**Hand-over after the visit to a builder of robot handling cells**

Their cells pick up round parts, centre them and set them down. They want a three-jaw pneumatic parallel gripper that holds parts from outside or from inside. They'd call off 2,000 a year under a yearly contract, and a spare must drop into any cell. It's a mid-price product: sound, with no extras.

What it must do:
- Stroke of 8 mm on the diameter, with the jaws in step. The gripped centre repeats within 0.02 mm.
- At 5 bar, each jaw gives 118 N closing and 130 N opening, 30 mm in front of the gripper's face.
- Carry 0.9 kg by friction alone (0.1), with a safety factor of 4.
- 60 cycles a minute, each stroke within 0.1 s.
- Filtered air at 1 to 7 bar from their 5/2 valve. The cell deals with loss of air.
- Indoors, dry, no chips or coolant, -10 to 60 °C. Nobody will regrease it.

Room: an 80 mm circle with the jaws anywhere, 55 mm from arm plate to finger seat, and 400 g. Fittings, switches and fingers don't count.

What it must fit:
- Arm plate: 42 mm spigot, up to 1.5 mm high. M5 screws on a 53 mm circle, three from the front midway between the jaws, or three from behind in line with them. Two 4 mm pins on the same circle, opposite each other.
- Fingers: seat 8 h9 wide, 3 H9 cross slot, an M4 screw on each side of it, 11.4 mm apart.
- M5 air fittings.
- Their square switches, which need grooves 6.8 mm wide inside and 5.9 mm at the mouth.

We have CNC milling and turning, grinding, laser cutting, presses and an assembly bench. Regular suppliers do castings, extrusions, mouldings, heat treatment, coatings, seals and fasteners.

# The design

**What the jaws have to carry**

The 0.9 kg part follows from the closing force: 3 × 118 N × 0.1 / 4 = 8.9 N. The finger load is harder on the gripper. At 7 bar the expected opening force rises to 155 × 7/5 = 217 N per jaw. It acts 30 mm in front of the face, 39.1 mm from the middle of the jaw guide, so each guide takes 8.5 N m. The jaws must push both ways and the cell handles loss of air, so the cylinder is double acting, with no spring to take force away.

**Design decisions**

1. **One wedge cam drives all three jaws.** Three bell cranks would also do it. With 12 mm arms each would swing 19° for 4 mm of jaw travel. They add three cranks and three pins, and the play of each pivot goes into the centring. A single cam with three inclined T-tracks keeps the jaws in step by its own shape. The track floors push the jaws out and the lips pull them in.

2. **The tracks lean 40° from the axis.** A jaw then moves 0.84 mm per millimetre of piston, and the piston travels 5.55 mm, which covers the nominal hook play and 0.5 mm of spare jaw travel. At 50° the jaw force without friction drops to 628 / (3 × 1.19) = 176 N, which leaves about 109 N after losses, below 130 N. At 30° the piston needs 2.5 mm more travel, for force that we don't need.

3. **The bore is 40 mm and the stem 12 mm.** At 5 bar the piston pushes 628 N forward and 572 N back. Without friction that is 250 N and 227 N per jaw. With greased slides (friction 0.1) and a 30 mm finger I estimate 155 N opening and 140 N closing. A 32 mm bore gives 402 N, or about 99 N per jaw after the same losses, and fails.

4. **The jaws slide directly in the body.** Each is a T-section with a flange 15.6 mm wide and 6.95 mm thick, in a slot whose lips hold it over about 16 mm when closed and 14.5 mm when open. The finger moment alone gives a peak pressure of about 6 × 8500 / (2 × 2.98 × 14.5²) = 41 MPa under these lips. The 6061-T6 yields at about 240 MPa, so it bears that; wear is left to the life test. Play is 0.05 mm. A shallow relief in the slot floor holds grease. It stops at radius 24, so that the foot of the hook has whole floor under it when the jaw is open.

5. **Hook and track are case-hardened 16MnCr5, milled to size before hardening.** The hook is 7.5 × 2.88 mm in a track of 7.8 × 3 mm. The bearing faces must keep within ±0.02 mm through hardening, which a trial batch has to show. Jaws are sorted into sets that agree within 0.02 mm, to share the load, though the cam's tracks may differ by 0.04 mm.

6. **The body is one piece of 6061-T6, 62 mm across and 44.6 mm long.** The M5 screw heads on the 53 mm circle set the diameter: they reach radius 30.75. Their 9.5 mm counterbores are milled open to the side. The switch grooves run the full length and are undercut, so they come with the extrusion. At 89 m of body length a year, one die replaces four T-cutter passes on every body.

7. **The air enters clear of the piston seal.** The opening port feeds a 41 mm gallery at the rear, which the seal never reaches. At the front, only 1.5 mm is left between the seal groove and the inner wall when the jaws are open. The closing port therefore enters the wall itself, and a 2.5 mm drilling leads back into the chamber. Raised stops of 0.5 mm on both piston faces leave the air a gap.

8. **A plain cap and a circlip close the rear.** At 7 bar the cap pushes on the ring with 0.7 × 1385 = 970 N. A screwed cap would need a thread and a way to lock it, where the ring needs one turned groove. The ring sits 2 mm in, which leaves the 42 mm recess free for the arm's spigot.

9. **A ring magnet in the piston works the switches.** As a ring, it reads in all four grooves however the piston is turned.

**Making**

- Body: sawn from the extrusion, turned, milled from both ends and at the ports, hard anodised, cylinder then polished. Fitting bores are cut 0.03 mm over size for the coating.
- Jaws: milled, hook cut on a sine fixture, case hardened, slides ground.
- Wedge cam: turned, lobes and tracks milled, case hardened, stem ground.
- Piston and rear cap: turned in 6061-T6, hard anodised.
- Centre plate: laser cut from 1 mm stainless 304, countersunk.
- Bought: three M3 countersunk screws, M5 × 8 low-head bolt, split ring magnet, piston seal, rod seal, two O-rings, DIN 472 ring for a 42 mm bore, label. All the seals are NBR.
- There are no cables or hoses inside. Two M5 ports take the customer's fittings, and the switches bring their own leads.

**Assembly**

1. Fold the greased rod seal into the inner wall, lips toward the cylinder.
2. Grease the slots and slide in a matched set of jaws, each waiting about 8.9 mm out from closed.
3. Pack the tracks with grease and hold the cam 5.4 mm in front of the face, stem in its bore. Push each jaw in until its nose butts on the foot of its track. This clocks the cam without a fixture.
4. Press the cam home. Its lips come down behind the hooks and draw the jaws in.
5. Screw on the centre plate. It keeps cam and jaws in while the piston is pushed on.
6. Fit magnet, seal and O-ring to the piston, grease the seal, the O-ring and the cylinder, push the piston in from the rear and tighten the bolt to 3 N m with thread lock.
7. Push in the cap with its greased O-ring and seat the circlip. Test for leaks, stroke and force, then stick on the label.

For service, the piston seal and both O-rings come out from the rear once the gripper is off the arm. The rod seal needs the centre plate and the cam out as well.

**Check against the brief**

- Stroke 8 mm: met, 8.2 mm at the limit. It is 9.0 mm at nominal hook play, but 8.8 mm at the loosest (0.2 mm), and the tolerances of the stop faces can take about 0.3 mm more. Anodising on six stop faces (0.015 mm each) takes another 0.15 mm, and the jaws' play along the axis (up to 0.08 mm) 0.13 mm. A piston travel of 4.95 mm, which gives 8.0 mm at nominal play, would leave only 7.2 mm. It takes at least 0.8 / (2 × 0.84) = 0.48 mm more, and the piston has 0.6 mm more. The body is long enough for the open cam to stop 0.5 mm short of the centre plate.
- Centre within 0.02 mm: to be tested. The stem's play (0.04 to 0.07 mm) can shift the cam; its effect must be worked out, and the stem fitted closer if need be.
- 118 N and 130 N: to be tested. The estimates are 140 N and 155 N, and the ratings hold up to a friction of about 0.15.
- 0.9 kg: to be tested with the closing force, from which it follows.
- 60 cycles a minute, 0.1 s a stroke: to be tested. At 60 mm/s a stroke takes 5.55 / 60 = 0.093 s.
- 1 to 7 bar: strength at the top is ample in the cylinder wall (0.7 × 21 / 2.3 = 6 MPa, against 240). The cam's lips at 7 bar and free running at 1 bar are to be tested.
- 80 mm circle: met, 73 mm over the flange corners with the jaws open.
- 55 mm to the finger seat: met, 47.6 mm.
- 400 g: met, about 355 to 365 g.
- Arm, finger, fitting and switch sizes: met as drawn. 42 H9 recess, 2 mm deep; M5 and 4 mm pins on 53 mm; seat 7.97 mm, slot 3.00 to 3.02 mm, M4 11.4 mm apart; M5 ports; grooves 6.8 and 5.9 mm.
- Spare in any cell: not shown. The pin hole and slot are placed only to the general ±0.2 mm; they need a position tolerance to the 42 mm recess. The slot's width also needs H9 in the tolerances, where only the hole has it.
- -10 to 60 °C: the grease is good for -20 to 120 °C. Sealing in the cold is to be tested.
- Life without regreasing: to be tested. The buyer must still name the number of cycles.
- Mid price: not costed.

**Weak spots**

- The cam's lips. I estimate 170 MPa at their roots at 7 bar when the load is even, but 510 MPa if one jaw takes the whole pull. Hence the matched sets, and a test. This stays open until fatigue at the roots is worked out for the uneven load; if it fails, the lips must be thicker.
- Grease. A dry gripper misses its forces and may lock with a finger load on it. If it runs dry in the life test, the slots need a larger store of grease.
- The jaw slots have no wipers, so this gripper is for clean cells only.
- Only 1.05 mm of wall is left between circlip groove and switch grooves. It lies outside the cap's O-ring and sees no air pressure.

design.py (build123d, millimetres) builds the pieces and their assembly, and ends with product, the parts list, where each made piece names the folder of its shop programs. Its other words: bodies: what moves as one, the first standing still; joins: how the copies of a body hold; joints: a tree, each at 0 in the pose drawn; flexible: thin and springy; stops: copies that meet at the end of a range; loops: pins that close a linkage; cables: drawn only; order: each copy with the way it comes from, and how far; show: about six seconds of the product at work; stands: false if it is held, hung or bolted down; mounted: what a wall, door or bench holds; along: threaded on before the wire is fixed; part_of: the larger machine; yearly: how many are made in a year; spec: the ratings, loads, sizes and flows of such a product; aside: pushed off its place meanwhile; drives: what moves each axis; tools: tool points with their payload; tolerances: datums, sizes and fits that matter, by piece.

FILE: design.py
"""Three-jaw pneumatic parallel gripper: 40 mm bore, double acting, 8 mm stroke on the diameter.

The piston is bolted to a wedge cam. Each jaw hooks into one of the cam's three inclined
T-tracks and slides in a radial T-slot of the body: air behind the piston opens the jaws,
air in front of it closes them. It is drawn closed.

Heights (_Z) run along the axis from the rear face, angles from the jaw beside the label.
"""
from math import cos, pi, radians, sin, sqrt, tan

from build123d import *


# Mechanism. Greased (friction 0.1), at 5 bar, a finger 30 long grips with 140 N closing and 155 N opening; the ratings hold to 0.15.
JAWS = 3
JAW_ANGLES = [360 / JAWS * k for k in range(JAWS)]
BETWEEN = 180 / JAWS                        # screws stand midway between the jaws
JAW_STROKE = 4.5                            # 4 is needed; play, tolerances and coating can take 0.4
WEDGE = 40                                  # lean of the tracks from the axis
RATIO = tan(radians(WEDGE))                 # jaw travel for 1 mm of piston travel
HOOK_PLAY = 0.06                            # of a jaw's hook to the floor of its track, and to the lips
HOOK_BAND = 0.02                            # plus or minus, on each of these four faces: 0.04 to 0.2 of play in all
WEDGE_TRAVEL = JAW_STROKE + 2 * HOOK_PLAY / cos(radians(WEDGE))
STROKE = WEDGE_TRAVEL / RATIO
RATED_BAR, TOP_BAR = 5, 7
CLOSING_N, OPENING_N, FINGER_REACH = 118, 130, 30               # rated forces of one jaw, and how far in front of the face they act
GREASE = "lithium EP grease NLGI 2, for steel and NBR, -20 to 120 C"    # the gripper is greased for life and must not run dry

# Shop sizes
PITCH = {3: 0.5, 4: 0.7, 5: 0.8}            # ISO metric coarse
DRILL_POINT = 140
EDGE, SMALL_EDGE = 0.3, 0.15                # chamfers on edges and on the mouths of holes
LEAD_IN, LEAD_ANGLE = 0.4, 30               # cones that the seals pass
LEAD_SLOPE = tan(radians(LEAD_ANGLE))
LEAD_L = LEAD_IN / LEAD_SLOPE
GRIND = 0.1                                 # what the grinder takes off a face
UNDERCUT, UNDERCUT_W = 0.2, 0.8             # relief beside a ground face
ROOT_R = 0.5                                # inside corners of tracks, hooks and the cap's groove
COAT = 0.03                                 # fitting bores and slots are cut this much over size, rims under; anodising takes it up

# Body, outside
BODY_D, BODY_L = 62, 44.6                   # the open cam stays 0.5 clear of the centre plate
BEVEL_H, BEVEL_ANGLE = 2, 30
BEVEL_W = BEVEL_H / tan(radians(BEVEL_ANGLE))
GROOVE_SPREAD = 20                          # switch grooves, each side of two mounting holes
GROOVE_ANGLES = [hole + side * GROOVE_SPREAD for hole in (BETWEEN, -BETWEEN) for side in (-1, 1)]
GROOVE_FLOOR, GROOVE_SHOULDER, GROOVE_LIP = 23.3, 27.2, 28.1    # radii
GROOVE_W, GROOVE_MOUTH, GROOVE_R = 6.8, 5.9, 0.4
MOUNT_PCD, MOUNT_D = 53, 5.5                # ISO 273 medium holes, for M5 screws from the front
MOUNT_SINK_D, MOUNT_SINK = 9.5, 9.6
REAR_M, REAR_THREAD, REAR_DRILL = 5, 7.5, 10                    # M5 from the rear
PIN_D, PIN_DEPTH, PIN_SLOT_L, PIN_ANGLE = 4, 4, 5, 160          # H9 hole and slot for ISO 2338 pins

# Jaw guides and plate seat
NECK_W, SLOT_W = 8, 16
NECK_SLOT = NECK_W + 0.02 + COAT            # leaves the jaw 0.05 of play
SLOT_Z, SLOT_H, LIP_EDGE = 32, 7, 0.5
SLOT_END = 11.5                             # centre of the slot's round inner end
RELIEF = 0.4                                # of the slot's floor, as wide as the neck; it holds grease
RELIEF_END, RELIEF_R = 24, 3.5              # inside this radius the floor is whole and carries the foot of the hook
PLATE_D, PLATE_T = 31, 1                    # H8 recess
PLATE_Z = BODY_L - PLATE_T
SCREW_PCD, SCREW_M = 22, 3
SCREW_THREAD, SCREW_DRILL = 8, 9.5

# Cylinder and cap
BORE, STEM_D = 40, 12
SEAT_D, SEAT_DEPTH = 42, 2                  # H9 centring recess, which runs on as the cap's seat
RING_T, RING_GROOVE_D, RING_GROOVE_W = 1.75, 44.5, 1.85         # DIN 472 for a 42 bore
CAP_Z, CAP_T, CAP_PLAY, CAP_FLOAT = SEAT_DEPTH + RING_T, 4.5, 0.05, 0.25
CAP_R = (SEAT_D - CAP_PLAY - COAT) / 2
CAP_GROOVE_D, CAP_GROOVE_W = 39.6, 2
CAP_LAND = (CAP_T - CAP_GROOVE_W) / 2       # bears on the retaining ring
CAP_RING_D, CAP_CORD = 39, 1.5              # ISO 3601 O-ring, squeezed by a fifth
PISTON_Z, PISTON_L, PISTON_PLAY = CAP_Z + CAP_T, 9.5, 0.07
PISTON_R = (BORE - PISTON_PLAY - COAT) / 2
SHOULDER_Z = PISTON_Z + CAP_FLOAT
GALLERY_D, GALLERY_Z = 41, 10               # the opening port's air enters here, so the piston seal passes no hole
WALL_Z = PISTON_Z + PISTON_L + STROKE       # the inner wall, where the piston stops
ROD_GROOVE_D, ROD_GROOVE_W, ROD_LAND = 16, 2.5, 1.2
ROD_SEAL_H, ROD_SEAL_LIP, ROD_SEAL_GRIP = 2.2, 0.7, 0.2

# Air ports, M5 x 0.8 for fittings with a face seal
PORT_M, PORT_THREAD, PORT_DRILL = 5, 5, 6.5
SPOT_D, SPOT_R = 11, 30
OPEN_PORT, CLOSE_PORT = (200, 9), (160, 26)                     # angle, height
AIR_D = 1.5                                 # drilling from each port inward
AIR_NEED = 1                                # clear bore that fills a chamber in a tenth of a second
RISER_D, RISER_R = 2.5, 17.5                # drilling from the front chamber up to that of the closing port
RISER_L = CLOSE_PORT[1] + RISER_D / 2 - WALL_Z
AIR_ENDS = {OPEN_PORT: BORE / 2 - 1, CLOSE_PORT: RISER_R}       # radius at which each drilling ends

# Piston, measured from its rear stop
BOSS_D, BOSS_H = 18, 0.5                    # stops that leave the air a gap at each end
MAGNET_AT, MAGNET_OD, MAGNET_ID, MAGNET_T = 1.5, 39, 33, 3
MAGNET_PLAY, MAGNET_SPLIT = 0.1, 0.5
SEAL_AT, SEAL_GROOVE_D, SEAL_GROOVE_W = 5.5, 34, 2.5
SEAL_W, SEAL_WAIST, SEAL_GRIP = 1.9, 1.3, 0.2
SOCKET = 4                                  # pilot for the stem
GASKET_AT, GASKET_GROOVE_D, GASKET_GROOVE_W = 6.9, 13.5 + COAT, 1.6
GASKET_CORD = 1                             # ISO 3601 O-ring round the stem, squeezed by a fifth
BOLT_M, BOLT_L, BOLT_HEAD_D, BOLT_HEAD_H = 5, 8, 8.5, 3.5       # DIN 7984 low head, tightened to 3 N m
BOLT_KEY, BOLT_KEY_DEPTH = 3, 2.7
BOLT_HOLE_D, BOLT_SINK_D, BOLT_SINK = 5.5, 9.5, 3.8

# Wedge cam, measured from the end of its stem
CAM_Z = PISTON_Z + PISTON_L - SOCKET
STEM_L, STEM_PLAY, STEM_THREAD, STEM_DRILL = 15.3, 0.04, 8, 10.5
STEM_R = (STEM_D - STEM_PLAY) / 2
HEAD_H, HEAD_D = 8.5, 29
CAM_L = STEM_L + HEAD_H
LOBE_R, LOBE_ROOT_R, LOBE_GAP = 3, 3.5, 60  # a vee of this angle round each plate screw; the lobes widen toward their lips
CAM_ROOM, CAM_FLOOR_GAP = 0.5, 0.5          # air beside and behind the head
CAVITY_Z = CAM_Z + STEM_L - CAM_FLOOR_GAP
TRACK_R = 4.5                               # radius of a track's floor at the front of the head
TRACK_W, TRACK_H, TRACK_MOUTH, TRACK_LIP = 7.8, 3, 4.2, 2.5
LIP_EASE, LIP_EASE_R = 0.1, 3.35            # a round relief under the lips' thin front edge, so that no hook bears on it
LIP_EASE_AT = TRACK_H * RATIO - 0.5         # its centre, measured down the track
HEAD_FRONT_R = TRACK_R + (TRACK_H + TRACK_LIP) / cos(radians(WEDGE))
HEAD_CONE_H = (HEAD_D / 2 - HEAD_FRONT_R) / RATIO
HEAD_REAR_R = 11                            # the rear cone is square to the tracks, so that floors and lips end blunt
HEAD_FOOT_H = (HEAD_D / 2 - HEAD_REAR_R) * RATIO
FLOOR_FOOT_R = HEAD_REAR_R + (TRACK_R + HEAD_H * RATIO - HEAD_REAR_R) * cos(radians(WEDGE)) ** 2

# Jaw, measured from the inner end of its pads and the floor of its slot
JAW_R, JAW_L, JAW_H = 10, 21, 15.6            # JAW_R: radius of that end when closed
JAW_W, JAW_EDGE = NECK_W - 0.03, 0.25       # finger seat 8 h9
FLANGE_W, FLANGE_PLAY = 15.6, 0.025         # play above and below
FLANGE_T, FLANGE_TOP = SLOT_H - 2 * FLANGE_PLAY, SLOT_H - FLANGE_PLAY
KEY_BAND = 0.012                            # plus or minus, about the middle of H9
KEY_W, KEY_DEPTH = 3 + KEY_BAND, 2          # cross slot 3 H9 for the finger's key
FINGER_M, FINGER_PITCH = 4, 11.4
FINGER_THREAD, FINGER_DRILL = 8, 9.3
NOSE_L, NOSE_H = 7, PLATE_Z - SLOT_Z - 1.0  # the nose runs under the plate
HOOK_W, HOOK_NECK, HOOK_GAP = 7.5, 2.7, 3   # the neck's roots clear the lips through the hook's side play
HOOK_EDGE = ROOT_R + 0.1                    # these chamfers clear the roots of the track
NOSE_LEAD = 0.7                             # lead-in to the slot and to the track
HOOKING_OUT = FLOOR_FOOT_R - (JAW_R - NOSE_L)                   # a jaw stands so far out when its nose butts on the foot of its track
WAITING_OUT = HOOKING_OUT + 0.5             # it waits here for the cam; its hook is caught from 0.5 further in to 0.5 further out
HOOKING_PROUD = 5.4                           # and the cam is then held so far in front of the face, give or take 0.6

# Centre plate, and its ISO 7046 screws, whose heads may be 5.2 to 5.5 across
PLATE_PLAY, NOTCH_W, NOTCH_R, NOTCH_CORNER = 0.4, 8.6, 8.5, 0.3
PLATE_HOLE_D, PLATE_SINK_D = 4.5, 5.9
SCREW_HEAD_D, CROSS_D, CROSS_W = 5.3, 3.2, 0.7
SCREW_L, CROSS_DEPTH, CROSS_TAPER = 8, 1.7, 10

# Retaining ring as fitted, DIN 472
RING_BACK, RING_END, RING_GAP = 4.1, 2.2, 7
RING_LUG_D, RING_EYE_D = 5.6, 2.5

# Label, left blank
LABEL_Z, LABEL_W, LABEL_L, LABEL_T, LABEL_R = 2.3, 16.5, 27, 0.1, 0.3

DOWN = GROOVE_ANGLES[1]
AXIS_HEIGHT = sqrt((BODY_D / 2) ** 2 - (GROOVE_MOUTH / 2 + GROOVE_R) ** 2)
POSE = Pos(-BODY_L / 2, 0, AXIS_HEIGHT) * Rot(0, 90, 0) * Rot(0, 0, -DOWN)

# Floor of the first track, in the cam and as the jaw meets it: x runs down the slope, z stands on it.
CAM_TRACK = Pos(TRACK_R, 0, CAM_L) * Rot(0, 90 - WEDGE, 0)
JAW_TRACK = Pos(-JAW_R, 0, CAM_Z - SLOT_Z) * CAM_TRACK

UP = (Align.CENTER, Align.CENTER, Align.MIN)
BELOW = (Align.CENTER, Align.CENTER, Align.MAX)
OUTWARD = (Align.MIN, Align.CENTER, Align.MIN)
FROM_X = (Align.MIN, Align.CENTER)


def turned(*outline):
    """A solid of revolution about z, from (radius, height) corners."""
    with BuildPart() as solid:
        with BuildSketch(Plane.XZ):
            Polygon(*outline, align=None)
        revolve(axis=Axis.Z)
    return solid.part


def point_length(d):
    return d / 2 / tan(radians(DRILL_POINT / 2))


def drilled(d, depth):
    """The room that a drill leaves below z = 0."""
    return turned((0, 0), (0, -depth - point_length(d)), (d / 2, -depth), (d / 2, 0))


def tapped(m, thread, depth, sink=EDGE):
    """The room of a countersunk, tapped blind hole below z = 0."""
    core = m - PITCH[m]
    return turned((0, 0), (0, -depth - point_length(core)), (core / 2, -depth), (core / 2, -thread),
                  (m / 2, -thread), (m / 2, -sink), (m / 2 + sink, 0))


def body_section():
    """The extruded section with its four switch grooves."""
    wall = [(GROOVE_FLOOR, GROOVE_W / 2), (GROOVE_SHOULDER, GROOVE_W / 2),
            (GROOVE_LIP, GROOVE_MOUTH / 2), (BODY_D / 2 + 1, GROOVE_MOUTH / 2)]
    with BuildSketch() as section:
        Circle(BODY_D / 2)
        for angle in GROOVE_ANGLES:
            Polygon(*[(x, -y) for x, y in wall], *reversed(wall), align=None, rotation=angle, mode=Mode.SUBTRACT)
        fillet([v for v in section.vertices() if abs(v.Y) > 1], GROOVE_R)
    return section.sketch


def lobes(room=0):
    """The three-lobed outline of the cam's head, or of its cavity with room all round."""
    half = radians(LOBE_GAP / 2)
    with BuildSketch() as outline:
        Circle(HEAD_D / 2 + room)
        with PolarLocations(SCREW_PCD / 2 - (LOBE_ROOT_R - room) / sin(half), JAWS, BETWEEN):
            Polygon((0, 0), (HEAD_D, -HEAD_D * tan(half)), (HEAD_D, HEAD_D * tan(half)), align=None, mode=Mode.SUBTRACT)
        tips = outline.vertices().sort_by_distance((0, 0, 0))[JAWS:]
        fillet([v for v in tips if abs(v.Y) > 1], LOBE_R + room)
        fillet(outline.vertices().sort_by_distance((0, 0, 0))[:JAWS], LOBE_ROOT_R - room)
    return outline.sketch


def cylinder_wall():
    """(radius, height) corners of the bored room, from the rear face to the cam's cavity."""
    seat, gallery, bore, stem = ((d + COAT) / 2 for d in (SEAT_D, GALLERY_D, BORE, STEM_D))
    return [(seat + LEAD_IN, 0), (seat, LEAD_L), (seat, SHOULDER_Z), (gallery, SHOULDER_Z), (gallery, GALLERY_Z),
            (bore, GALLERY_Z + (gallery - bore) / LEAD_SLOPE), (bore, WALL_Z), (stem, WALL_Z), (stem, CAVITY_Z)]


def ring_groove():
    """(radius, height) corners of the retaining ring's groove, and of the cone that leads the cap's O-ring out of it."""
    seat, floor, end = (SEAT_D + COAT) / 2, RING_GROOVE_D / 2, SEAT_DEPTH + RING_GROOVE_W
    return [(BORE / 2, SEAT_DEPTH), (floor, SEAT_DEPTH), (floor, end), (seat + EDGE, end), (seat - EDGE, end + 2 * EDGE / LEAD_SLOPE)]


def neck_flank():
    """Corners of one flank of the first T-slot's neck, out through the lead-in at its mouth."""
    y = NECK_SLOT / 2
    mouth = sqrt((BODY_D / 2) ** 2 - y ** 2) - LEAD_IN
    return [(SLOT_END, y), (mouth, y), (mouth + 1, y + 1)]


def make_body():
    r = BODY_D / 2
    section, cavity = body_section(), lobes(CAM_ROOM)
    with BuildPart() as body:
        extrude(section, BODY_L)
        # rear chamfer and front bevel
        add(turned((0, 0), (r - EDGE, 0), (r + EDGE, 2 * EDGE), (r + BEVEL_W, BODY_L - 2 * BEVEL_H),
                   (r - BEVEL_W, BODY_L), (0, BODY_L)), mode=Mode.INTERSECT)
        # cylinder, with grooves for the retaining ring and the rod seal
        add(turned((0, 0), *cylinder_wall(), (0, CAVITY_Z)), mode=Mode.SUBTRACT)
        add(turned(*ring_groove()), mode=Mode.SUBTRACT)
        with Locations((0, 0, WALL_Z + ROD_LAND)):
            Cylinder(ROD_GROOVE_D / 2, ROD_GROOVE_W, align=UP, mode=Mode.SUBTRACT)
        # plate recess
        with Locations((0, 0, BODY_L)):
            Hole((PLATE_D + COAT) / 2, PLATE_T)
        chamfer(body.edges(Select.LAST).group_by(Axis.Z)[-1], SMALL_EDGE)
        # cam cavity, with lead-ins for the head and for the stem
        extrude(Pos(0, 0, CAVITY_Z) * cavity, BODY_L - CAVITY_Z, dir=(0, 0, 1), mode=Mode.SUBTRACT)
        chamfer(body.edges(Select.LAST).group_by(Axis.Z)[-1], EDGE)
        chamfer(body.edges().filter_by(GeomType.CIRCLE).sort_by_distance((0, 0, CAVITY_Z))[0], EDGE)
        # T-slots: neck with a flared mouth, relief, flange slot, and a chamfer under each lip
        with BuildSketch(Plane.XY.offset(SLOT_Z + SLOT_H / 2)):
            with PolarLocations(0, JAWS):
                Polygon(*[(x, -y) for x, y in neck_flank()], *reversed(neck_flank()), align=None)
        extrude(amount=BODY_L, mode=Mode.SUBTRACT)
        with BuildSketch(Plane.XY.offset(SLOT_Z - RELIEF)):
            with PolarLocations(RELIEF_END, JAWS):
                RectangleRounded(r, NECK_SLOT, RELIEF_R, align=FROM_X)
        extrude(amount=RELIEF, mode=Mode.SUBTRACT)
        with BuildSketch(Plane.XY.offset(SLOT_Z - COAT / 2)):
            with PolarLocations(SLOT_END + r / 2, JAWS):
                SlotCenterToCenter(r, SLOT_W)
        extrude(amount=SLOT_H + COAT, mode=Mode.SUBTRACT)
        with BuildSketch(Plane.XY.offset(SLOT_Z + SLOT_H + COAT / 2)):
            with PolarLocations(SLOT_END, JAWS):
                Rectangle(r, NECK_SLOT + 2 * LIP_EDGE, align=FROM_X)
        extrude(amount=2 * LIP_EDGE, taper=45, mode=Mode.SUBTRACT)
        # lead-in for the flange, at the mouth of each slot's roof
        roof = body.faces().filter_by(Plane.XY).filter_by_position(Axis.Z, SLOT_Z + SLOT_H, SLOT_Z + SLOT_H + COAT)
        chamfer([e for e in roof.edges().filter_by(GeomType.CIRCLE) if abs(e.radius - r) < COAT], EDGE)
        # mounting holes, with counterbores that are open to the outside
        with BuildSketch(Plane.XY.offset(BODY_L)):
            with PolarLocations((MOUNT_PCD + MOUNT_SINK_D) / 2, JAWS, BETWEEN):
                SlotCenterToCenter(MOUNT_SINK_D, MOUNT_SINK_D)
        extrude(amount=-MOUNT_SINK, mode=Mode.SUBTRACT)
        with PolarLocations(MOUNT_PCD / 2, JAWS, BETWEEN), Locations(Pos(0, 0, BODY_L - MOUNT_SINK), Rot(180, 0, 0)):
            CounterSinkHole(MOUNT_D / 2, MOUNT_D / 2 + SMALL_EDGE, BODY_L / 2, 90)
        # threads for the plate screws, countersunk to clear their heads
        screw_hole = tapped(SCREW_M, SCREW_THREAD, SCREW_DRILL, (PLATE_HOLE_D - SCREW_M) / 2)
        with Locations((0, 0, PLATE_Z)), PolarLocations(SCREW_PCD / 2, JAWS, BETWEEN):
            add(screw_hole, mode=Mode.SUBTRACT)
        # rear face: threads, pin hole and pin slot
        rear_hole = tapped(REAR_M, REAR_THREAD, REAR_DRILL)
        with PolarLocations(MOUNT_PCD / 2, JAWS):
            add(rear_hole, rotation=(180, 0, 0), mode=Mode.SUBTRACT)
        with BuildSketch():
            with PolarLocations(MOUNT_PCD / 2, 1, PIN_ANGLE):
                Circle((PIN_D + COAT) / 2)
            with PolarLocations(MOUNT_PCD / 2, 1, PIN_ANGLE + 180):
                SlotCenterToCenter(PIN_SLOT_L - PIN_D, PIN_D + COAT)
        extrude(amount=PIN_DEPTH, mode=Mode.SUBTRACT)
        chamfer(body.edges(Select.LAST).group_by(Axis.Z)[0], EDGE)
        # ports, and the drillings that lead from them to the two chambers
        port = tapped(PORT_M, PORT_THREAD, PORT_DRILL)
        for (angle, height), inner_end in AIR_ENDS.items():
            drilling = drilled(AIR_D, SPOT_R - inner_end)
            with Locations(Rot(0, 0, angle) * Pos(SPOT_R, 0, height) * Rot(0, 90, 0)):
                Cylinder(SPOT_D / 2, r - SPOT_R + 1, align=UP, mode=Mode.SUBTRACT)
                add([port, drilling], mode=Mode.SUBTRACT)
        riser = drilled(RISER_D, RISER_L)
        with Locations((0, 0, WALL_Z)), PolarLocations(RISER_R, 1, CLOSE_PORT[0]):
            add(riser, rotation=(180, 0, 0), mode=Mode.SUBTRACT)
    return body.part


def make_jaw():
    finger_hole = tapped(FINGER_M, FINGER_THREAD, FINGER_DRILL, SMALL_EDGE)
    with BuildPart() as jaw:
        # T-section, over the length of nose and pads
        with BuildSketch(Plane.YZ.offset(-NOSE_L)) as section:
            with Locations((0, SLOT_H / 2)):
                Rectangle(FLANGE_W, FLANGE_T)
            chamfer(section.vertices(), EDGE)
            with Locations((0, FLANGE_TOP)):
                Rectangle(JAW_W, JAW_H - FLANGE_TOP, align=(Align.CENTER, Align.MIN))
        extrude(amount=NOSE_L + JAW_L)
        # step down to the nose, and cross slot between the pads
        with Locations((-NOSE_L, 0, NOSE_H)):
            Box(NOSE_L, NECK_W, JAW_H, align=OUTWARD, mode=Mode.SUBTRACT)
        with Locations((JAW_L / 2, 0, JAW_H)):
            Box(KEY_W, NECK_W, KEY_DEPTH, align=BELOW, mode=Mode.SUBTRACT)
        chamfer(jaw.edges().group_by(Axis.Z)[-1], JAW_EDGE)
        # finger threads
        with Locations((JAW_L / 2, 0, JAW_H)), GridLocations(FINGER_PITCH, 0, 2, 1):
            add(finger_hole, mode=Mode.SUBTRACT)
        # grinding relief at each root of the neck
        with Locations((0, 0, FLANGE_TOP + GRIND)), GridLocations(0, JAW_W, 1, 2):
            Box(JAW_L, 2 * UNDERCUT, UNDERCUT_W, align=OUTWARD, mode=Mode.SUBTRACT)
        # hook: all is cut away along the slope but a chamfered head on a neck with round roots
        with BuildSketch(Plane(JAW_TRACK * Plane.YZ.location)) as room:
            with Locations((0, TRACK_H + HOOK_GAP)):
                Rectangle(2 * SLOT_W, JAW_L, align=(Align.CENTER, Align.MAX))
            with Locations((0, TRACK_H / 2)):
                Rectangle(HOOK_W, TRACK_H - 2 * HOOK_PLAY, mode=Mode.SUBTRACT)
                chamfer(room.vertices(Select.LAST), HOOK_EDGE)
                Rectangle(HOOK_NECK, JAW_L, align=(Align.CENTER, Align.MIN), mode=Mode.SUBTRACT)
                fillet(room.vertices(Select.LAST), ROOT_R)
        extrude(amount=JAW_L, both=True, mode=Mode.SUBTRACT)
        # lead-in at both corners of the nose
        with Locations((-NOSE_L, 0, 0)), GridLocations(0, HOOK_W, 1, 2):
            Box(NOSE_LEAD * sqrt(2), NOSE_LEAD * sqrt(2), JAW_H, rotation=(0, 0, 45), align=UP, mode=Mode.SUBTRACT)
    return jaw.part


def cam_outline():
    """(radius, height) corners of the turned cam, from the end of the stem."""
    return [(STEM_R - LEAD_IN, 0), (STEM_R, LEAD_L), (STEM_R, STEM_L), (HEAD_REAR_R, STEM_L), (HEAD_D / 2, STEM_L + HEAD_FOOT_H),
            (HEAD_D / 2, CAM_L - HEAD_CONE_H), (HEAD_FRONT_R, CAM_L)]


def make_wedge_cam():
    head, bolt_hole = lobes(), tapped(BOLT_M, STEM_THREAD, STEM_DRILL)
    with BuildPart() as cam:
        # stem and coned head, with a grinding relief and the bolt's thread
        add(turned((0, 0), *cam_outline(), (0, CAM_L)))
        with BuildSketch(Plane.XZ):
            with Locations((STEM_R, STEM_L)):
                Rectangle(2 * UNDERCUT, UNDERCUT_W, align=(Align.CENTER, Align.MAX))
        revolve(axis=Axis.Z, mode=Mode.SUBTRACT)
        add(bolt_hole, rotation=(180, 0, 0), mode=Mode.SUBTRACT)
        # three lobes, each with an inclined T-track whose lips are eased at the front
        extrude(head, CAM_L, dir=(0, 0, 1), mode=Mode.INTERSECT)
        for angle in JAW_ANGLES:
            track = Rot(0, 0, angle) * CAM_TRACK
            with BuildSketch(Plane(track * Plane.YZ.location)):
                RectangleRounded(TRACK_W, TRACK_H, ROOT_R, align=(Align.CENTER, Align.MIN))
                Rectangle(TRACK_MOUTH, HEAD_H, align=(Align.CENTER, Align.MIN))
            extrude(amount=HEAD_D, both=True, mode=Mode.SUBTRACT)
            with Locations(track * Pos(LIP_EASE_AT, 0, TRACK_H)):
                Cylinder(LIP_EASE_R, 2 * LIP_EASE, mode=Mode.SUBTRACT)
    return cam.part


def piston_outline():
    """(radius, height) corners of the piston's outside, from its rear stop."""
    r, boss, front = PISTON_R, BOSS_D / 2, PISTON_L - BOSS_H
    return [(boss, 0), (boss + BOSS_H, BOSS_H), (r - EDGE, BOSS_H), (r, BOSS_H + EDGE),
            (r, front - EDGE), (r - EDGE, front), (boss + BOSS_H, front), (boss, PISTON_L)]


def piston_inside():
    """(radius, height) corners of the piston's hole: stem socket, bolt hole, counterbore."""
    socket, floor = (STEM_D + COAT) / 2, PISTON_L - SOCKET
    return [(socket + EDGE, PISTON_L), (socket, PISTON_L - EDGE), (socket, floor), (BOLT_HOLE_D / 2, floor),
            (BOLT_HOLE_D / 2, BOLT_SINK), (BOLT_SINK_D / 2, BOLT_SINK), (BOLT_SINK_D / 2, EDGE), (BOLT_SINK_D / 2 + EDGE, 0)]


def make_piston():
    with BuildPart() as piston:
        add(turned(*piston_outline(), *piston_inside()))
        # grooves for the magnet, the seal and the gasket
        with BuildSketch(Plane.XZ):
            with Locations((MAGNET_ID / 2, MAGNET_AT)):
                Rectangle(BORE, MAGNET_T + MAGNET_PLAY, align=Align.MIN)
            with Locations((SEAL_GROOVE_D / 2, SEAL_AT)):
                Rectangle(BORE, SEAL_GROOVE_W, align=Align.MIN)
            with Locations((0, GASKET_AT)):
                Rectangle(GASKET_GROOVE_D / 2, GASKET_GROOVE_W, align=Align.MIN)
        revolve(axis=Axis.Z, mode=Mode.SUBTRACT)
    return piston.part


def make_rear_cap():
    """The same from both sides, so that it can't go in the wrong way round."""
    with BuildPart() as cap:
        Cylinder(CAP_R, CAP_T, align=UP)
        chamfer(cap.edges().filter_by(GeomType.CIRCLE), SMALL_EDGE)
        with BuildSketch(Plane.XZ):
            with Locations((CAP_GROOVE_D / 2, CAP_T / 2)):
                RectangleRounded(SEAT_D, CAP_GROOVE_W, ROOT_R, align=FROM_X)
        revolve(axis=Axis.Z, mode=Mode.SUBTRACT)
    return cap.part


def plate_outline():
    with BuildSketch() as outline:
        Circle((PLATE_D - PLATE_PLAY) / 2)
        with PolarLocations(NOTCH_R, JAWS):
            Rectangle(PLATE_D, NOTCH_W, align=FROM_X, mode=Mode.SUBTRACT)
        fillet(outline.vertices(), NOTCH_CORNER)
    return outline.sketch


def make_centre_plate():
    outline = plate_outline()
    with BuildPart() as plate:
        extrude(outline, PLATE_T, dir=(0, 0, 1))
        with Locations((0, 0, PLATE_T)), PolarLocations(SCREW_PCD / 2, JAWS, BETWEEN):
            CounterSinkHole(PLATE_HOLE_D / 2, PLATE_SINK_D / 2, counter_sink_angle=90)
    return plate.part


def make_plate_screw():
    rim, cone = (PLATE_SINK_D - SCREW_HEAD_D) / 2, (PLATE_SINK_D - SCREW_M) / 2
    with BuildPart() as screw:
        add(turned((0, 0), (0, -SCREW_L), (SCREW_M / 2 - EDGE, -SCREW_L), (SCREW_M / 2, EDGE - SCREW_L),
                   (SCREW_M / 2, -cone), (SCREW_HEAD_D / 2, -rim), (SCREW_HEAD_D / 2, 0)))
        # cross recess: two wings and a tapered core
        for wing in (Plane.XZ, Plane.YZ):
            with BuildSketch(wing):
                Polygon((-CROSS_D / 2, 0), (-CROSS_W, -CROSS_DEPTH), (CROSS_W, -CROSS_DEPTH), (CROSS_D / 2, 0), align=None)
            extrude(amount=CROSS_W / 2, both=True, mode=Mode.SUBTRACT)
        with BuildSketch():
            Rectangle(CROSS_D / 2, CROSS_D / 2, rotation=45)
        extrude(amount=-CROSS_DEPTH, taper=CROSS_TAPER, mode=Mode.SUBTRACT)
    return screw.part


def make_piston_bolt():
    with BuildPart() as bolt:
        Cylinder(BOLT_HEAD_D / 2, BOLT_HEAD_H, align=UP)
        Cylinder(BOLT_M / 2, BOLT_L, align=BELOW)
        rims = bolt.edges().filter_by(GeomType.CIRCLE).sort_by(Axis.Z)
        chamfer([rims[0], rims[-1]], BOLT_M / 10)
        with BuildSketch(Plane.XY.offset(BOLT_HEAD_H)):
            RegularPolygon(BOLT_KEY / 2, 6, major_radius=False)
        extrude(amount=-BOLT_KEY_DEPTH, mode=Mode.SUBTRACT)
    return bolt.part


def make_o_ring(bore, cord):
    with BuildPart() as ring:
        Torus((bore + cord) / 2, cord / 2)
    return ring.part


def make_piston_seal():
    """Two-way seal with a waist, drawn before it is squeezed."""
    inner, outer = SEAL_GROOVE_D / 2 - SEAL_GRIP, BORE / 2 + SEAL_GRIP
    with BuildPart() as seal:
        with BuildSketch(Plane.XZ):
            with Locations(((inner + outer) / 2, 0)):
                SlotOverall(outer - inner, SEAL_W)
                with GridLocations(0, SEAL_WAIST + SEAL_W / 2, 1, 2):
                    Circle(SEAL_W / 4, mode=Mode.SUBTRACT)
        revolve(axis=Axis.Z)
    return seal.part


def make_rod_seal():
    """U-cup with its lips at z = 0, toward the cylinder; drawn before they are pressed in."""
    stem, groove = STEM_D / 2, ROD_GROOVE_D / 2
    inner, outer = stem - ROD_SEAL_GRIP, groove + ROD_SEAL_GRIP
    with BuildPart() as seal:
        with BuildSketch(Plane.XZ):
            Polygon((inner, 0), (inner + ROD_SEAL_LIP, 0), ((stem + groove) / 2, ROD_SEAL_H / 2), (outer - ROD_SEAL_LIP, 0),
                    (outer, 0), (groove, ROD_SEAL_H), (stem, ROD_SEAL_H), align=None)
        revolve(axis=Axis.Z)
    return seal.part


def make_magnet():
    """A split ring that is sprung into its groove."""
    with BuildPart() as magnet:
        with BuildSketch():
            Circle(MAGNET_OD / 2)
            Circle(MAGNET_ID / 2, mode=Mode.SUBTRACT)
            Rectangle(MAGNET_OD, MAGNET_SPLIT, align=FROM_X, mode=Mode.SUBTRACT)
        extrude(amount=MAGNET_T)
    return magnet.part


def make_retaining_ring():
    outer, eye_y = RING_GROOVE_D / 2, RING_GAP / 2 + RING_EYE_D
    eye_x = sqrt((SEAT_D / 2 - RING_EYE_D / 2 - EDGE) ** 2 - eye_y ** 2)
    with BuildPart() as ring:
        with BuildSketch():
            Circle(outer)
            with Locations(((RING_BACK - RING_END) / 2, 0)):
                Circle(outer - (RING_BACK + RING_END) / 2, mode=Mode.SUBTRACT)
            with Locations((eye_x, -eye_y), (eye_x, eye_y)):
                Circle(RING_LUG_D / 2)
                Circle(RING_EYE_D / 2, mode=Mode.SUBTRACT)
            Circle(outer, mode=Mode.INTERSECT)
            Rectangle(RING_GROOVE_D, RING_GAP, align=FROM_X, mode=Mode.SUBTRACT)
        extrude(amount=RING_T)
    return ring.part


def make_label():
    with BuildPart() as label:
        Cylinder(BODY_D / 2 + LABEL_T, BODY_L)
        Hole(BODY_D / 2)
        with BuildSketch(Plane.YZ):
            RectangleRounded(LABEL_L, LABEL_W, LABEL_R)
        extrude(amount=BODY_D, mode=Mode.INTERSECT)
    return label.part

if __name__ == "__main__":
    jaw, plate_screw = make_jaw(), make_plate_screw()
    on_piston = POSE * Pos(0, 0, PISTON_Z)
    assembly = Compound(children=[
        POSE * make_body(),  # Body-1
        *[POSE * Rot(0, 0, angle) * Pos(JAW_R, 0, SLOT_Z) * jaw for angle in JAW_ANGLES],  # Jaw
        POSE * Pos(0, 0, CAM_Z) * make_wedge_cam(),  # Wedge cam-1
        on_piston * make_piston(),  # Piston-1
        on_piston * Pos(0, 0, BOLT_SINK) * Rot(180, 0, 0) * make_piston_bolt(),  # Piston bolt, thread lock-1
        on_piston * Pos(0, 0, MAGNET_AT + MAGNET_PLAY / 2) * make_magnet(),  # Magnet-1
        on_piston * Pos(0, 0, SEAL_AT + SEAL_GROOVE_W / 2) * make_piston_seal(),  # Piston seal-1
        on_piston * Pos(0, 0, GASKET_AT + GASKET_GROOVE_W / 2) * make_o_ring(STEM_D, GASKET_CORD),  # Piston gasket-1
        POSE * Pos(0, 0, WALL_Z + ROD_LAND + ROD_GROOVE_W - ROD_SEAL_H) * make_rod_seal(),  # Rod seal-1
        POSE * Pos(0, 0, CAP_Z) * make_rear_cap(),  # Rear cap-1
        POSE * Pos(0, 0, CAP_Z + CAP_T / 2) * make_o_ring(CAP_RING_D, CAP_CORD),  # Cap gasket-1
        POSE * Pos(0, 0, SEAT_DEPTH) * Rot(0, 0, BETWEEN) * make_retaining_ring(),  # Retaining ring-1
        POSE * Pos(0, 0, PLATE_Z) * make_centre_plate(),  # Centre plate-1
        *[POSE * Rot(0, 0, angle + BETWEEN) * Pos(SCREW_PCD / 2, 0, BODY_L) * plate_screw for angle in JAW_ANGLES],  # Plate screw
        POSE * Pos(0, 0, LABEL_Z + LABEL_W / 2) * make_label(),  # Label-1
    ])


def at(radius, angle, height):
    return list((POSE * Rot(0, 0, angle) * Pos(radius, 0, height)).position)


def way(outward, angle, forward):
    return list(Vector(at(outward, angle, forward)) - Vector(at(0, 0, 0)))


def placed(frame, band, *points):
    """Plane faces of a piece that are held within plus or minus band, by a point on each."""
    return [{"at": list((frame * Pos(*point)).position), "place": band} for point in points]


FRONT, REAR = way(0, 0, 1), way(0, 0, -1)
NUMBERED = list(enumerate(JAW_ANGLES, 1))
BOLT = "Piston bolt, thread lock-1"
THRUST = pi / 4 * BORE ** 2 / 10            # N for each bar, opening
JAW_MIDDLE, FLANGE_MIDDLE = JAW_R + JAW_L / 2, (JAW_W + FLANGE_W) / 4
LIP_MIDDLE, SIDES = (TRACK_MOUTH + HOOK_W) / 4, (1, -1)
ON_TRACK = TRACK_H * 2                      # a place down the track at which hook and lips always lie on each other
SLOT_BAND, SLIDE_BAND, SIDE_BAND = 0.012, 0.005, 0.04           # plus or minus: T-slots, ground slides, sides of hook and track
NBR = {"material": "rubber NBR", "finish": "black rubber"}

product = {
    "name": "Three-jaw pneumatic parallel gripper, 40 mm bore",
    "yearly": 2000,
    "pieces": {
        "Body": {"folder": "body", "material": "aluminium 6061-T6", "finish": "anodised aluminium"},
        "Jaw": {"folder": "jaw", "material": "case-hardening steel 16MnCr5", "finish": "grey steel"},
        "Wedge cam": {"folder": "wedge_cam", "material": "case-hardening steel 16MnCr5", "finish": "blackened steel"},
        "Piston": {"folder": "piston", "material": "aluminium 6061-T6", "finish": "anodised aluminium"},
        "Rear cap": {"folder": "rear_cap", "material": "aluminium 6061-T6", "finish": "anodised aluminium"},
        "Centre plate": {"folder": "centre_plate", "material": "stainless steel 304", "finish": "stainless steel"},
        "Plate screw": {"bought": f"ISO 7046 M{SCREW_M}x{SCREW_L} countersunk cross-head screw, with thread lock",
                        "material": "steel", "finish": "zinc steel",
                        "threads": [{"male": True, "d": SCREW_M, "pitch": PITCH[SCREW_M],
                                     "from": [0, 0, (SCREW_M - PLATE_SINK_D) / 2], "to": [0, 0, -SCREW_L]}]},
        "Piston bolt, thread lock": {"bought": f"DIN 7984 M{BOLT_M}x{BOLT_L} low-head hexagon socket cap screw, A2-70",
                                     "material": "stainless steel", "finish": "stainless steel",
                                     "threads": [{"male": True, "d": BOLT_M, "pitch": PITCH[BOLT_M], "from": [0, 0, 0], "to": [0, 0, -BOLT_L]}]},
        "Magnet": {"bought": f"split ring magnet {MAGNET_OD} x {MAGNET_ID} x {MAGNET_T}, ferrite bonded in NBR", **NBR, "grams": 3.7},
        "Piston seal": {"bought": f"two-way pneumatic piston seal {BORE} x {SEAL_GROOVE_D} x {SEAL_W}, NBR 70", **NBR},
        "Rod seal": {"bought": f"pneumatic U-cup rod seal {STEM_D} x {ROD_GROOVE_D} x {ROD_SEAL_H}, NBR 70", **NBR},
        "Piston gasket": {"bought": f"ORING {STEM_D}x{GASKET_CORD}", **NBR},
        "Cap gasket": {"bought": f"ORING {CAP_RING_D}x{CAP_CORD}", **NBR},
        "Retaining ring": {"bought": f"DIN 472 internal circlip {SEAT_D} x {RING_T}", "material": "spring steel",
                           "finish": "blackened steel", "flexible": True},
        "Label": {"bought": f"blank self-adhesive polyester label {LABEL_L} x {LABEL_W}", "material": "PET",
                  "finish": "#e4e6ec plastic", "flexible": True},
    },
    "bodies": {
        "body": ["Body-1"],
        "piston": ["Piston-1", "Wedge cam-1", BOLT, "Magnet-1", "Piston seal-1", "Piston gasket-1"],
        **{f"jaw {k}": [f"Jaw-{k}"] for k, _ in NUMBERED},
    },
    "joins": [["Label-1", "Body-1", "glue"]],
    "joints": [
        {"name": "piston", "type": "slide", "on": "body", "moves": "piston", "at": at(0, 0, WALL_Z), "axis": FRONT, "range": [0, STROKE]},
        # a jaw travels JAW_STROKE; the rest of this range is lost in the play of its hook
        *[{"name": f"jaw {k}", "type": "slide", "on": "body", "moves": f"jaw {k}", "at": at(JAW_MIDDLE, angle, SLOT_Z + SLOT_H / 2),
           "axis": way(1, angle, 0), "range": [0, WEDGE_TRAVEL]} for k, angle in NUMBERED],
    ],
    "loops": [{"between": ["piston", f"jaw {k}"], "type": "slot", "at": at(TRACK_R + TRACK_H, angle, SLOT_Z + SLOT_H / 2),
               "axis": way(1, angle + 90, 0), "along": way(sin(radians(WEDGE)), angle, -cos(radians(WEDGE)))} for k, angle in NUMBERED],
    "stops": [{"joint": "piston", "at": 0, "between": ["Piston-1", "Rear cap-1"]},
              {"joint": "piston", "at": STROKE, "between": ["Piston-1", "Body-1"]}],
    # the body is the cylinder; these are the opening forces, and closing gives 9% less for the stem's area
    "drives": [{"joint": "piston", "by": ["Body-1", "Piston-1"], "rated": round(RATED_BAR * THRUST), "peak": round(TOP_BAR * THRUST), "speed": 60}],
    # the three jaws carry the payload together, on the user's fingers
    "tools": [{"on": "Jaw-1", "at": at(JAW_MIDDLE, 0, SLOT_Z + JAW_H - KEY_DEPTH), "payload_kg": 0.9}],
    # The only supply is air at 1 to 7 bar from the host's 5/2 valve: the rear port opens, the front port closes.
    # There is no electric part; the magnet works the user's switches in the four grooves.
    "cables": [],
    "order": [
        {"put": ["Body-1"]},
        # the seal is folded to pass the stem's bore
        {"put": ["Rod seal-1"], "from": REAR, "travel": 30, "grease": f"seal and stem bore, 0.05 g of {GREASE}"},
        # a matched set of jaws, each pushed in only as far as WAITING_OUT
        *[{"put": [f"Jaw-{k}"], "from": way(1, angle, 0), "travel": 30, "grease": f"T-slot, its relief, and the hook, 0.15 g of {GREASE}"}
          for k, angle in NUMBERED],
        # One arm holds the cam HOOKING_PROUD in front of the face, with its stem in the bore. The other pushes each jaw in until its nose
        # butts on the foot of its track, under the lips: that sets the jaw at HOOKING_OUT, and clocks the cam.
        # The cam is then pressed home; its lips come down behind the three hooks and draw the jaws in with it.
        {"put": ["Wedge cam-1"], "from": FRONT, "travel": 35, "aside": {f"Jaw-{k}": way(WAITING_OUT, angle, 0) for k, angle in NUMBERED},
         "grease": f"stem, and the three tracks packed full, 0.5 g of {GREASE}"},
        # the plate keeps cam and jaws in while the piston is pushed on
        {"put": ["Centre plate-1"], "from": FRONT, "travel": 10},
        {"put": [f"Plate screw-{k}" for k, _ in NUMBERED], "from": FRONT, "travel": 15},
        # magnet and seal are stretched over the rim, and the gasket is folded into its groove
        {"group": "piston", "steps": [
            {"put": ["Piston-1"]},
            {"put": ["Magnet-1"], "from": REAR, "travel": 10},
            {"put": ["Piston seal-1"], "from": FRONT, "travel": 10},
            {"put": ["Piston gasket-1"], "from": FRONT, "travel": 10}]},
        {"put": ["@piston"], "from": REAR, "travel": 25, "grease": f"cylinder, piston seal and gasket, 0.3 g of {GREASE}"},
        {"put": [BOLT], "from": REAR, "travel": 30},
        {"group": "cap", "steps": [{"put": ["Rear cap-1"]}, {"put": ["Cap gasket-1"], "from": FRONT, "travel": 10}]},
        {"put": ["@cap"], "from": REAR, "travel": 15, "grease": f"O-ring and seat, 0.05 g of {GREASE}"},
        # pliers close the ring for its way in
        {"put": ["Retaining ring-1"], "from": REAR, "travel": 10},
        {"put": ["Label-1"], "from": way(1, 0, 0), "travel": 10},
    ],
    "show": [{"move": {"piston": end}, "seconds": seconds} for seconds in (1.5, 1, 0.5) for end in (STROKE, 0)],
    "stands": False, "mounted": ["Body-1"], "part_of": "handling robot",
    # Sizes hold before anodising, and after hardening; Ra holds for the finished face. A band on a slanted face limits its lean too.
    "tolerances": {
        "Body": {"general": "ISO 2768-mK", "datums": [[MOUNT_PCD / 2, MOUNT_D, 0], [(SEAT_D + COAT) / 2, 0, SHOULDER_Z - 1]],
                 "features": [{"at": [(SEAT_D + COAT) / 2, 0, SHOULDER_Z - 1], "size": "H9", "ra": 1.6},
                              {"at": [(BORE + COAT) / 2, 0, WALL_Z - STROKE], "size": "H7", "position": 0.02, "ra": 0.4},
                              {"at": [(STEM_D + COAT) / 2, 0, WALL_Z + ROD_LAND / 2], "size": "H7", "position": 0.02},
                              {"at": [ROD_GROOVE_D / 2, 0, WALL_Z + ROD_LAND + ROD_GROOVE_W / 2], "size": "H9"},
                              {"at": [-(PLATE_D + COAT) / 2, 0, PLATE_Z + PLATE_T / 2], "size": "H8"},
                              {"at": [RING_GROOVE_D / 2, 0, SEAT_DEPTH + RING_T / 2], "size": "H12"},
                              {"at": list((Rot(0, 0, PIN_ANGLE) * Pos(MOUNT_PCD / 2, 0, PIN_DEPTH / 2)).position), "size": "H9"},
                              *placed(Pos(), 0.05, ((SEAT_D + RING_GROOVE_D) / 4, 0, SEAT_DEPTH), ((SEAT_D + GALLERY_D) / 4, 0, SHOULDER_Z),
                                      (BOSS_D / 2, 0, WALL_Z)),
                              # both flanks, the floor and both roofs of each T-slot
                              *[face for angle in JAW_ANGLES for face in placed(
                                  Rot(0, 0, angle) * Pos(JAW_MIDDLE, 0, SLOT_Z), SLOT_BAND, (0, FLANGE_MIDDLE, -COAT / 2),
                                  *[(0, side * NECK_SLOT / 2, NOSE_H) for side in SIDES],
                                  *[(0, side * FLANGE_MIDDLE, SLOT_H + COAT / 2) for side in SIDES])]]},
        # the hook is gauged from the underside and the cross slot; jaws go into sets of three that agree within 0.02
        "Jaw": {"general": "ISO 2768-mK",
                "datums": [[JAW_L / 2, 0, FLANGE_PLAY], [JAW_L / 4, JAW_W / 2, JAW_H - KEY_DEPTH], [(JAW_L - KEY_W) / 2, 0, JAW_H - KEY_DEPTH / 2]],
                "features": [*placed(Pos(), SLIDE_BAND, (JAW_L / 4, -JAW_W / 2, JAW_H - KEY_DEPTH),
                                     *[(JAW_L / 2, side * FLANGE_MIDDLE, FLANGE_TOP) for side in SIDES]),
                             *placed(Pos(), KEY_BAND, ((JAW_L + KEY_W) / 2, 0, JAW_H - KEY_DEPTH / 2)),
                             *placed(Pos(), 0.05, *[(JAW_L / 2, side * FLANGE_W / 2, SLOT_H / 2) for side in SIDES]),
                             *placed(JAW_TRACK, HOOK_BAND, (ON_TRACK, 0, HOOK_PLAY),
                                     *[(ON_TRACK, side * LIP_MIDDLE, TRACK_H - HOOK_PLAY) for side in SIDES]),
                             *placed(JAW_TRACK, SIDE_BAND, *[(ON_TRACK, side * HOOK_W / 2, TRACK_H / 2) for side in SIDES])]},
        # floor, lips and walls of each track, from the stem's axis and its end
        "Wedge cam": {"general": "ISO 2768-mK", "datums": [[STEM_R - 1, 0, 0], [STEM_R, 0, STEM_L / 2]],
                      "features": [{"at": [STEM_R, 0, STEM_L / 2], "size": "h6", "ra": 0.4},
                                   *[face for track in (Rot(0, 0, angle) * CAM_TRACK for angle in JAW_ANGLES) for face in (
                                       *placed(track, HOOK_BAND, (ON_TRACK, 0, 0), *[(ON_TRACK, side * LIP_MIDDLE, TRACK_H) for side in SIDES]),
                                       *placed(track, SIDE_BAND, *[(ON_TRACK, side * TRACK_W / 2, TRACK_H / 2) for side in SIDES]))]]},
        # the rim has 0.07 to 0.14 of play in the cylinder; the gasket is squeezed by 13 to 29%
        "Piston": {"general": "ISO 2768-mK", "datums": [[BOSS_D / 2 - 1, 0, PISTON_L], [(STEM_D + COAT) / 2, 0, GASKET_AT - 0.5]],
                   "features": [{"at": [(STEM_D + COAT) / 2, 0, GASKET_AT - 0.5], "size": "H8"},
                                {"at": [PISTON_R, 0, SEAL_AT - 0.5], "size": "h8", "position": 0.02},
                                {"at": [SEAL_GROOVE_D / 2, 0, SEAL_AT + 1], "size": "h8"},
                                {"at": [GASKET_GROOVE_D / 2, 0, GASKET_AT + GASKET_GROOVE_W / 2], "size": "H9"},
                                *placed(Pos(), 0.05, (BOSS_D / 2 - 1, 0, 0), (STEM_R - 1, 0, PISTON_L - SOCKET),
                                        *[((STEM_D + GASKET_GROOVE_D) / 4, 0, GASKET_AT + w) for w in (0, GASKET_GROOVE_W)])]},
        # the rim has 0.05 to 0.16 of play in its seat
        "Rear cap": {"general": "ISO 2768-mK", "datums": [[BOSS_D / 2, 0, 0], [CAP_R, 0, CAP_LAND / 2]],
                     "features": [{"at": [CAP_R, 0, CAP_LAND / 2], "size": "h8"},
                                  {"at": [CAP_GROOVE_D / 2, 0, CAP_T / 2], "size": "h9"},
                                  *placed(Pos(), 0.05, (BOSS_D / 2, 0, CAP_T), *[(CAP_R - EDGE, 0, z) for z in (CAP_LAND, CAP_T - CAP_LAND)])]},
    },
    "spec": {
        "size": [SLOT_Z + JAW_H, BODY_D, BODY_D], "grams": 354, "celsius": [-10, 60],
        "mates": [["Body-1", f"PCD {MOUNT_PCD}"], ["Body-1", f"M{PORT_M}"], ["Jaw-1", f"M{FINGER_M}"]],
        # the force is that of the three jaws together
        "work": [{"drive": "piston", "by": "fluid", "out": "jaw 1", "travel": JAW_STROKE, "newtons": JAWS * OPENING_N, "rated": round(RATED_BAR * THRUST)}],
        "loads": [{"in": "Body-1", "bar": TOP_BAR},
                  *[{"on": f"Jaw-{k}", "newtons": round(newtons * TOP_BAR / RATED_BAR), "way": way(outward, angle, 0),
                     "at": at(JAW_R, angle, BODY_L + FINGER_REACH)}
                    for k, angle in NUMBERED for newtons, outward in ((CLOSING_N, 1), (OPENING_N, -1))]],
        "flows": [{"of": "air", "bar": TOP_BAR, "in": at(SPOT_R - 1, *OPEN_PORT), "bore": AIR_NEED,
                   "out": at(RISER_R, OPEN_PORT[0], PISTON_Z + BOSS_H / 2)},
                  {"of": "air", "bar": TOP_BAR, "in": at(SPOT_R - 1, *CLOSE_PORT), "bore": AIR_NEED,
                   "out": at(RISER_R, CLOSE_PORT[0], WALL_Z - STROKE / 2)}],
    },
}
